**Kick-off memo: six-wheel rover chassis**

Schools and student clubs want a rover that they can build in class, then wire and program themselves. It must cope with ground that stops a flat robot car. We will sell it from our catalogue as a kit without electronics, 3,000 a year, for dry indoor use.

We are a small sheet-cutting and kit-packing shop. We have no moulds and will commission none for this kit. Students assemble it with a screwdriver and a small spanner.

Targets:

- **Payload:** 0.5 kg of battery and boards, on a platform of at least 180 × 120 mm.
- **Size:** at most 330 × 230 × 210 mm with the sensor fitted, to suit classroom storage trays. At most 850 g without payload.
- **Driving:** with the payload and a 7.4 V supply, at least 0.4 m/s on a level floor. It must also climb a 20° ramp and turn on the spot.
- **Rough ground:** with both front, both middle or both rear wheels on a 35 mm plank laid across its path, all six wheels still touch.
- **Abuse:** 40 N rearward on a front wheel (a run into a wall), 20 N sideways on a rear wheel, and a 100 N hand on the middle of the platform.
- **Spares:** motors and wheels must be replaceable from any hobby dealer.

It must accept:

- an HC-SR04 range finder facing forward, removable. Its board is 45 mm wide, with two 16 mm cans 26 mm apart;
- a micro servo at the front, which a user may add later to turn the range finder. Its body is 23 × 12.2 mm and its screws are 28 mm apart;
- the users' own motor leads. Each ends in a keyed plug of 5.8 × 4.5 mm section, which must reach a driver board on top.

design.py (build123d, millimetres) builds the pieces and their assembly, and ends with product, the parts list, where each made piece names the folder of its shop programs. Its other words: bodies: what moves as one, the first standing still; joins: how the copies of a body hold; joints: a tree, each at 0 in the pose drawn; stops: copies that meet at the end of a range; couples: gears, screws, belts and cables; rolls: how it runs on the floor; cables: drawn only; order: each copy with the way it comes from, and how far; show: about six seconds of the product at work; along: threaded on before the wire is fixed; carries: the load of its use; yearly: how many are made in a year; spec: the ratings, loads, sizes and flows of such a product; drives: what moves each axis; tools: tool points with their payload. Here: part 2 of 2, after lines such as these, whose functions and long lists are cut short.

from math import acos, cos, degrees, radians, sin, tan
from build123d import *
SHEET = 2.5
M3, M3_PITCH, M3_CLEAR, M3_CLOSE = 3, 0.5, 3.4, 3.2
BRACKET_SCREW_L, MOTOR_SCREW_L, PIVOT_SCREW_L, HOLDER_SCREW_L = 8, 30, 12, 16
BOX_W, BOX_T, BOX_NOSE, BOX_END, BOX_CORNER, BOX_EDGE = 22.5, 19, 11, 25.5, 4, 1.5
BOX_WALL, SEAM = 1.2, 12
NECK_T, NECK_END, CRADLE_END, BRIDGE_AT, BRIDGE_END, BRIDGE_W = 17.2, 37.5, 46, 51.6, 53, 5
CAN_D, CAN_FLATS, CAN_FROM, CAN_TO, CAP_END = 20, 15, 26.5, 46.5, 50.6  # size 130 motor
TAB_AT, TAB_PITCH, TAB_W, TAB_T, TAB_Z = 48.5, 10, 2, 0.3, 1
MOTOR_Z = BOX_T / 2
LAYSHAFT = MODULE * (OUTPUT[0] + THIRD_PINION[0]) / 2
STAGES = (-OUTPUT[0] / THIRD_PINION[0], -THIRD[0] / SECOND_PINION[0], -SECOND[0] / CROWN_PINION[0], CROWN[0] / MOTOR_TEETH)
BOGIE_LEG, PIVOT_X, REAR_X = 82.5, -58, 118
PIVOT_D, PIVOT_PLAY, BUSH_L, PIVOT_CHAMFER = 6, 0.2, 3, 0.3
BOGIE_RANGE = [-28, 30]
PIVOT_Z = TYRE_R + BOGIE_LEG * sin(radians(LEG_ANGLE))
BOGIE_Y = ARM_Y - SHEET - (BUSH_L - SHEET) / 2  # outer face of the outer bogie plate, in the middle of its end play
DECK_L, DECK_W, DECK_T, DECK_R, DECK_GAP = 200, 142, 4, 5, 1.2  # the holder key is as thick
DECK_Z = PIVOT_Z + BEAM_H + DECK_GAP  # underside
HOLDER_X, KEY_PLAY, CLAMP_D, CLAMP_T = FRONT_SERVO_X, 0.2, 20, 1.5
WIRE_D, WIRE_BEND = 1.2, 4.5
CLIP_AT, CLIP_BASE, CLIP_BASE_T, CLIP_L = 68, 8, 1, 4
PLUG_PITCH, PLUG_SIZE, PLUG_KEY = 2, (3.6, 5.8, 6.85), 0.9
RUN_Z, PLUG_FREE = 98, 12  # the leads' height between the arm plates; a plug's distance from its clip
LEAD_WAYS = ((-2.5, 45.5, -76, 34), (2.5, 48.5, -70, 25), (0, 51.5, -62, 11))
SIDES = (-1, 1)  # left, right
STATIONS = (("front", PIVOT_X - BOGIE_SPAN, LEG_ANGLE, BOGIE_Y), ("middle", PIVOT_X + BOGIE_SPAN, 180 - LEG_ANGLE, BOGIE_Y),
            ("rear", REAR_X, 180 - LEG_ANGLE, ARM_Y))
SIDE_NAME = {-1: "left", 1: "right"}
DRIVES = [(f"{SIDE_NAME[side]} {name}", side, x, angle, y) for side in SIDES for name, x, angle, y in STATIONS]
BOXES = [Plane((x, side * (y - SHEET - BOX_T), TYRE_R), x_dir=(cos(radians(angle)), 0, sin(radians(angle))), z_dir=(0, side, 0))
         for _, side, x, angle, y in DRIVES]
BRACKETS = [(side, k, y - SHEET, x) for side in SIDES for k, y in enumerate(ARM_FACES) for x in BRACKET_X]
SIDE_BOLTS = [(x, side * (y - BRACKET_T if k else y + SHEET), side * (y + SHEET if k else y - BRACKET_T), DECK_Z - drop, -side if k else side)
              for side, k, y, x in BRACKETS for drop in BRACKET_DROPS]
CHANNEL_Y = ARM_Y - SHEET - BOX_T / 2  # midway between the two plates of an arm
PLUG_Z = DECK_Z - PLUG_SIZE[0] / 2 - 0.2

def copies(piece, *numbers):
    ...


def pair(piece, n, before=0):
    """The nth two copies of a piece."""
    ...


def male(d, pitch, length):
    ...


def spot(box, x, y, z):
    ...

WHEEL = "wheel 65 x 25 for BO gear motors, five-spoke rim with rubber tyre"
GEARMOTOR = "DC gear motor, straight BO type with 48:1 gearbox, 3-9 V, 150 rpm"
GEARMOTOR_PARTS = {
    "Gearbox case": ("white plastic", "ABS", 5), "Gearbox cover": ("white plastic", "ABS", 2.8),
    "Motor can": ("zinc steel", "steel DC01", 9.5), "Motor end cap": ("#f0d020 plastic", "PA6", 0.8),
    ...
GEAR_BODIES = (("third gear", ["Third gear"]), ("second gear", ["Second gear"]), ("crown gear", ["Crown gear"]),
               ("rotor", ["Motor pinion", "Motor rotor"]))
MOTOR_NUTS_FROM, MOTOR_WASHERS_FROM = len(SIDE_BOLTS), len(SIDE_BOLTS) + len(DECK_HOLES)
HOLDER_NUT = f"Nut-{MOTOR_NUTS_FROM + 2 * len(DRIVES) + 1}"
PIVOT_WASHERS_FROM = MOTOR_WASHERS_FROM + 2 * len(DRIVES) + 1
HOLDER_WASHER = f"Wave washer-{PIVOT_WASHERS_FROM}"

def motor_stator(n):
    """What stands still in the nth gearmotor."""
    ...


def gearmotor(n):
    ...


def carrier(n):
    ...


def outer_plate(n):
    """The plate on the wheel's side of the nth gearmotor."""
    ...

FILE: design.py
def lead(n, pole):
    """One wire from a motor's tab to its clip, back between the arm plates, over the inner one, and forward under the deck to its plug."""
    box, (name, side, *_), body = BOXES[n - 1], DRIVES[n - 1], carrier(n)
    shift, over_x, plug_x, plug_y = LEAD_WAYS[(n - 1) % len(STATIONS)]
    apart = (pole if box.y_dir.Z > 0 else -pole) / 2
    tab, way = pole * TAB_PITCH / 2, list(box.x_dir)
    cross, held = CAP_END + WIRE_BEND, BOX_T - CLIP_BASE_T - WIRE_D / 2
    through = [*[[body, spot(box, x, tab, TAB_Z), way] for x in (TAB_AT + TAB_T / 2, CAP_END)],
               *[[body, spot(box, cross, tab, z), list(box.z_dir)] for z in (TAB_Z + WIRE_BEND, SEAM - BRIDGE_W)],
               *[[body, spot(box, CLIP_AT + end * CLIP_L / 2, pole * WIRE_D / 2, held), way] for end in (-1, 1)]]
    if name.endswith("front"):  # over the spacer
        route = [((PIVOT_X - 5, PIVOT_Z + 4), 60), ((PIVOT_X + 4, RUN_Z + 1), 0), ((over_x - 2 * WIRE_BEND, RUN_Z), 0)]
    elif name.endswith("middle"):  # behind the spacer
        route = [((PIVOT_X + 6, PIVOT_Z), 80), ((PIVOT_X + 15, RUN_Z), 0), ((over_x - 2 * WIRE_BEND, RUN_Z), 0)]
    else:
        route = [((over_x + WIRE_BEND, RUN_Z), 120)]
    for (x, z), heading in route:
        through.append(["frame", [x, side * (CHANNEL_Y + shift + apart * PLUG_PITCH), z], [cos(radians(heading)), 0, sin(radians(heading))]])
    x, y, z = over_x - apart * WIRE_D, CHANNEL_Y + shift, DECK_Z - WIRE_D / 2 - 0.1
    up, inboard, forward, lane = [0, 0, 1], [0, -side, 0], [-1, 0, 0], plug_y + apart * WIRE_D
    for (x, y, z), heading in (((x, y, RUN_Z + 3 * WIRE_BEND), up), ((x, y, z - WIRE_BEND), up), ((x, y - WIRE_BEND, z), inboard),
                               ((x, lane + 2 * WIRE_BEND, z), inboard), ((x - 2 * WIRE_BEND, lane, z), forward),
                               *[((plug_x + PLUG_FREE + end * CLIP_L / 2, lane, DECK_Z - CLIP_BASE_T - WIRE_D / 2), forward) for end in (1, -1)],
                               ((plug_x, plug_y + apart * PLUG_PITCH, PLUG_Z), forward)):
        through.append(["frame", [x, side * y, z], heading])
    return {"d": WIRE_D, "finish": "#701414 plastic" if pole > 0 else "black plastic", "through": through}


def bolt_motors(side, *motors):
    return [{"put": [c for n in motors for c in pair("Wave washer", n, MOTOR_WASHERS_FROM)], "from": [0, -side, 0], "travel": 5},
            {"put": [c for n in motors for c in pair("Motor screw", n)], "from": [0, -side, 0], "travel": 32},
            {"put": [c for n in motors for c in pair("Nut", n, MOTOR_NUTS_FROM)], "from": [0, side, 0], "travel": 8}]


def side_steps(i):
    """Each arm gets its brackets; then the side is stacked on the bench, outer arm down, over the pivot spacer."""
    side, name = SIDES[i], SIDE_NAME[SIDES[i]]
    out, inward = [0, side, 0], [0, -side, 0]
    front, middle, rear = 3 * i + 1, 3 * i + 2, 3 * i + 3
    steps = []
    for k, which in enumerate(("outer", "inner")):
        plate, head = 2 * i + k + 1, -side if k else side
        upper, lower = (4 * plate - 3, 4 * plate - 1), (4 * plate - 2, 4 * plate)  # the upper go first, for the spanner comes from below
        steps += [{"group": f"bracket {n}", "steps": [{"put": [f"Angle bracket-{n}"]}, {"put": [f"Clinch nut-{n}"], "from": [0, 0, -1], "travel": 5}]}
                  for n in (2 * plate - 1, 2 * plate)]
        steps.append({"group": f"{name} {which} arm", "steps": [
            {"put": [f"Side arm-{plate}"]},
            {"put": [f"@bracket {2 * plate - 1}", f"@bracket {2 * plate}"], "from": inward, "travel": 15},
            *[{"put": copies(piece, *bolts), "from": [0, way, 0], "travel": 12}
              for bolts in (upper, lower) for piece, way in (("Wave washer", head), ("Bracket screw", head), ("Nut", -head))]]})
    return [*steps, {"group": f"{name} side", "steps": [
        {"put": [f"@{name} outer arm"]},
        {"put": [f"Pivot spacer-{i + 1}"], "from": inward, "travel": 10},
        {"put": [f"Wave washer-{PIVOT_WASHERS_FROM + i + 1}"], "from": out, "travel": 5},
        {"put": [f"Pivot screw-{i + 1}"], "from": out, "travel": 15},
        {"put": [f"Bogie plate-{2 * i + 1}"], "from": inward, "travel": 25},
        {"put": copies("Cable clip", front, middle, rear), "from": inward, "travel": 10},
        *[{"put": gearmotor(n), "from": inward, "travel": 15} for n in (front, middle, rear)],
        {"put": [f"@{name} inner arm"], "from": inward, "travel": 15},
        *bolt_motors(side, rear),
        {"put": [f"Bogie plate-{2 * i + 2}"], "from": inward, "travel": 10},
        {"put": [f"Pivot bush-{i + 1}"], "from": inward, "travel": 5},
        {"put": [f"Pivot screw-{len(SIDES) + i + 1}"], "from": inward, "travel": 15},
        *bolt_motors(side, front, middle)]}]


NUMBERS = range(1, len(DRIVES) + 1)
DECK_CLIPS = copies("Cable clip", *[len(DRIVES) + n for n in NUMBERS])
bodies = {"frame": ["Deck-1"]}
joints, couples, stops = [], [], []
for i, side in enumerate(SIDES):
    name, motors = f"{SIDE_NAME[side]} bogie", (3 * i + 1, 3 * i + 2)
    bodies[name] = pair("Bogie plate", i + 1) + [c for n in motors for c in (
        *motor_stator(n), *pair("Motor screw", n), *pair("Wave washer", n, MOTOR_WASHERS_FROM), *pair("Nut", n, MOTOR_NUTS_FROM), f"Cable clip-{n}")]
    joints.append({"name": name, "type": "hinge", "on": "frame", "moves": name, "at": [PIVOT_X, side * (BOGIE_Y - SHEET - BOX_T / 2), PIVOT_Z],
                   "axis": [0, 1, 0], "range": BOGIE_RANGE, "holds_by": "load", "lifted": True})
    # The inner plate meets its own front bracket at the same two angles
    stops += [{"joint": name, "at": angle, "between": [f"Bogie plate-{2 * i + 1}", f"Angle bracket-{4 * i + 1}"]} for angle in BOGIE_RANGE]
for n, (name, side, *_), box in zip(NUMBERS, DRIVES, BOXES):
    wheel = f"{name} wheel"
    bodies[wheel] = [f"Output shaft-{n}", f"Rim-{n}", f"Tyre-{n}"]
    joints.append({"name": wheel, "type": "hinge", "on": carrier(n), "moves": wheel, "at": spot(box, 0, 0, BOX_T), "axis": [0, 1, 0]})
    driver, meshes = wheel, f"Output shaft-{n}"
    for (part, pieces), ratio, x in zip(GEAR_BODIES, STAGES, (LAYSHAFT, 0, LAYSHAFT, CAN_TO)):
        body = f"{name} {part}"
        bodies[body] = [f"{piece}-{n}" for piece in pieces]
        joints.append({"name": body, "type": "hinge", "on": carrier(n), "moves": body, "at": spot(box, x, 0, MOTOR_Z),
                       "axis": list(box.x_dir * side) if part == "rotor" else [0, 1, 0]})
        couples.append({"follows": body, "drive": driver, "ratio": ratio, "between": [bodies[body][0], meshes], "unit": True})
        driver, meshes = body, bodies[body][0]

BLACK_ACRYLIC = {"material": "acrylic", "finish": "#1b1a22 plastic"}
product = {
    "name": "Six-wheel bogie rover chassis",
    "yearly": 3000,
    "pieces": {
        "Deck": {"folder": "deck", **BLACK_ACRYLIC},
        "Side arm": {"folder": "side_arm", **BLACK_ACRYLIC},
        "Bogie plate": {"folder": "bogie_plate", **BLACK_ACRYLIC},
        "Sensor upright": {"folder": "sensor_upright", **BLACK_ACRYLIC},
        "Sensor foot": {"folder": "sensor_foot", **BLACK_ACRYLIC},
        "Holder key": {"folder": "holder_key", **BLACK_ACRYLIC},
        "Angle bracket": {"folder": "angle_bracket", "material": "steel DC01", "finish": "zinc steel"},
        "Rim": {"bought": WHEEL, "material": "ABS", "finish": "#f7dc10 plastic", "grams": 11},
        "Tyre": {"bought": WHEEL, "material": "rubber NR", "finish": "black rubber", "grams": 17},
        **{piece: {"bought": GEARMOTOR, "finish": finish, "material": material, "grams": grams}
           for piece, (finish, material, grams) in GEARMOTOR_PARTS.items()},
        "Bracket screw": {"bought": f"DIN967 M3x{BRACKET_SCREW_L} cross-head collar screw", "finish": "chrome", "material": "cold-heading steel C10C",
                          "grams": 0.9, "threads": male(M3, M3_PITCH, BRACKET_SCREW_L)},
        "Motor screw": {"bought": f"DIN967 M3x{MOTOR_SCREW_L} cross-head collar screw", "finish": "chrome", "material": "cold-heading steel C10C",
                        "grams": 1.9, "threads": male(M3, M3_PITCH, MOTOR_SCREW_L)},
        "Pivot screw": {"bought": f"DIN967 M3x{PIVOT_SCREW_L} cross-head collar screw", "finish": "chrome", "material": "cold-heading steel C10C",
                        "grams": 1.1, "threads": male(M3, M3_PITCH, PIVOT_SCREW_L)},
        "Holder screw": {"bought": f"ISO7045 M3x{HOLDER_SCREW_L}", "finish": "chrome"},
        "Nut": {"bought": "ISO4032 M3"},
        "Clinch nut": {"bought": "CLINCH M3"},
        "Wave washer": {"bought": "DIN137 M3"},
        "Pivot spacer": {"bought": f"round nylon spacer {PIVOT_D} x {BOX_T}, tapped M3 through", "finish": "white plastic", "material": "PA6", "grams": 0.5,
                         "threads": [{"male": False, "d": M3, "pitch": M3_PITCH, "from": [0, 0, BOX_T], "to": [0, 0, 0]}]},
        "Pivot bush": {"bought": f"nylon spacer {PIVOT_D} x {M3_CLOSE} x {BUSH_L}", "finish": "white plastic", "material": "PA6", "grams": 0.07},
        "Clamp washer": {"bought": f"penny washer M3 x {CLAMP_D} x {CLAMP_T}", "finish": "zinc steel", "material": "steel DC01", "grams": 3.6},
        "Motor plug": {"bought": "JST PHR-2 keyed plug, 2 A", "finish": "black plastic", "material": "PA6", "grams": 0.2},
        "Cable clip": {"bought": f"self-adhesive cable clip {CLIP_BASE} x {CLIP_BASE}", "finish": "black plastic", "material": "PA6", "grams": 0.15},
    },
    "bodies": bodies,
    # Screws are drawn to 0.15 N m and the pivots' to 0.1; wave washers keep them tight. The keyed holder needs no friction:
    # its screw is finger-tight, 0.04 N m, which puts 67 N and 13 MPa on the T-slot's ledges and no bending on the foot.
    "joins": [*[[f"Rim-{n}", f"Output shaft-{n}", "press"] for n in NUMBERS],
              *[[f"Clinch nut-{n}", f"Angle bracket-{n}", "press"] for n in range(1, len(BRACKETS) + 1)],
              *[[f"Cable clip-{n}", outer_plate(n), "glue"] for n in NUMBERS],  # by its own adhesive pad
              *[[clip, "Deck-1", "glue"] for clip in DECK_CLIPS]],
    "joints": joints,
    "stops": stops,
    "couples": couples,
    "drives": [{"joint": f"{name} wheel", "by": [f"Gearbox case-{n}", f"Output shaft-{n}"], "rated": 0.034, "peak": 0.08, "speed": 900, "brake": False}
               for n, (name, *_) in zip(NUMBERS, DRIVES)],
    "rolls": {"along": [-1, 0, 0], "wheels": [[f"{name} wheel", f"Tyre-{n}"] for n, (name, *_) in zip(NUMBERS, DRIVES)]},
    "tools": [{"on": "Deck-1", "at": [0, 0, DECK_Z + DECK_T], "payload_kg": 0.5}],
    "carries": [{"on": ["Deck-1"], "newtons": 5}],
    # The chassis is sold without battery, switch, fuse or boards; the buyer wires it. Each motor's two leads end in a keyed plug,
    # parked in the open under the deck. Unhooked from its clip it passes the cable slot and reaches any socket of the buyer's driver:
    # each lead is 129 long or more beyond the inner arm, and the board's farthest corner is 120 away.
    # Motor rail: 7.4 V (8.4 charged) from the buyer's protected pack, on 16 AWG through a 10 A fuse and a main switch, which cuts all drives.
    # Driver: one H-bridge a motor (DRV8876 or the like), each limited to 1.5 A, which gives the peak torque; 9 A for all six.
    # The controller switches off a bridge that stays at its limit for 2 s, in which a jammed rotor warms by 6 K.
    # Front, middle and rear lead of each side: 24 AWG, red and black, 0.18 A running free and 1.5 A at most, on contacts of 2 A.
    # There is no brake, encoder, fan or sensor to wire.
    "cables": [lead(n, pole) for n in NUMBERS for pole in (-1, 1)],
    "order": [
        *side_steps(0), *side_steps(1),
        {"group": "holder", "steps": [
            {"put": ["Sensor upright-1"]},
            {"put": [HOLDER_NUT], "from": [-1, 0, 0], "travel": 10},
            *[{"put": [copy], "from": [0, 0, -1], "travel": 10} for copy in ("Sensor foot-1", "Holder key-1")]]},
        {"put": ["Deck-1"]},
        {"put": DECK_CLIPS, "from": [0, 0, -1], "travel": 10},
        {"put": ["@left side", "@right side"], "from": [0, 0, -1], "travel": 20},
        *[{"put": copies(piece, *range(len(SIDE_BOLTS) + 1, MOTOR_WASHERS_FROM + 1)), "from": [0, 0, 1], "travel": 12}
          for piece in ("Wave washer", "Bracket screw")],
        {"put": copies("Motor plug", *NUMBERS), "from": [0, 0, -1], "travel": 10},
        *[{"put": [f"Rim-{n}", f"Tyre-{n}"], "from": [0, side, 0], "travel": 20} for n, (_, side, *_) in zip(NUMBERS, DRIVES)],
        {"put": ["@holder"], "from": [0, 0, 1], "travel": 10},
        {"put": ["Clamp washer-1"], "from": [0, 0, -1], "travel": 10},
        {"put": [HOLDER_WASHER], "from": [0, 0, -1], "travel": 10},
        {"put": ["Holder screw-1"], "from": [0, 0, -1], "travel": 20},
    ],
    "show": [{"move": {"roll": 250}, "seconds": 2},
             {"move": {"left bogie": 28, "right bogie": -25}, "seconds": 0.8},
             {"move": {"left bogie": -25, "right bogie": 28}, "seconds": 1.2},
             {"move": {"left bogie": 0, "right bogie": 0}, "seconds": 0.7},
             {"move": {"roll": 0}, "seconds": 1.8}],
    "spec": {"grams": 750, "volts": 7.4, "size": [295, 200, 185],
             "loads": [{"on": "Tyre-1", "newtons": 40, "way": [1, 0, 0]}, {"on": "Tyre-3", "newtons": 20, "way": [0, 1, 0]},
                       {"on": "Deck-1", "newtons": 100, "way": [0, 0, -1], "at": [0, 0, DECK_Z + DECK_T]}]},
}
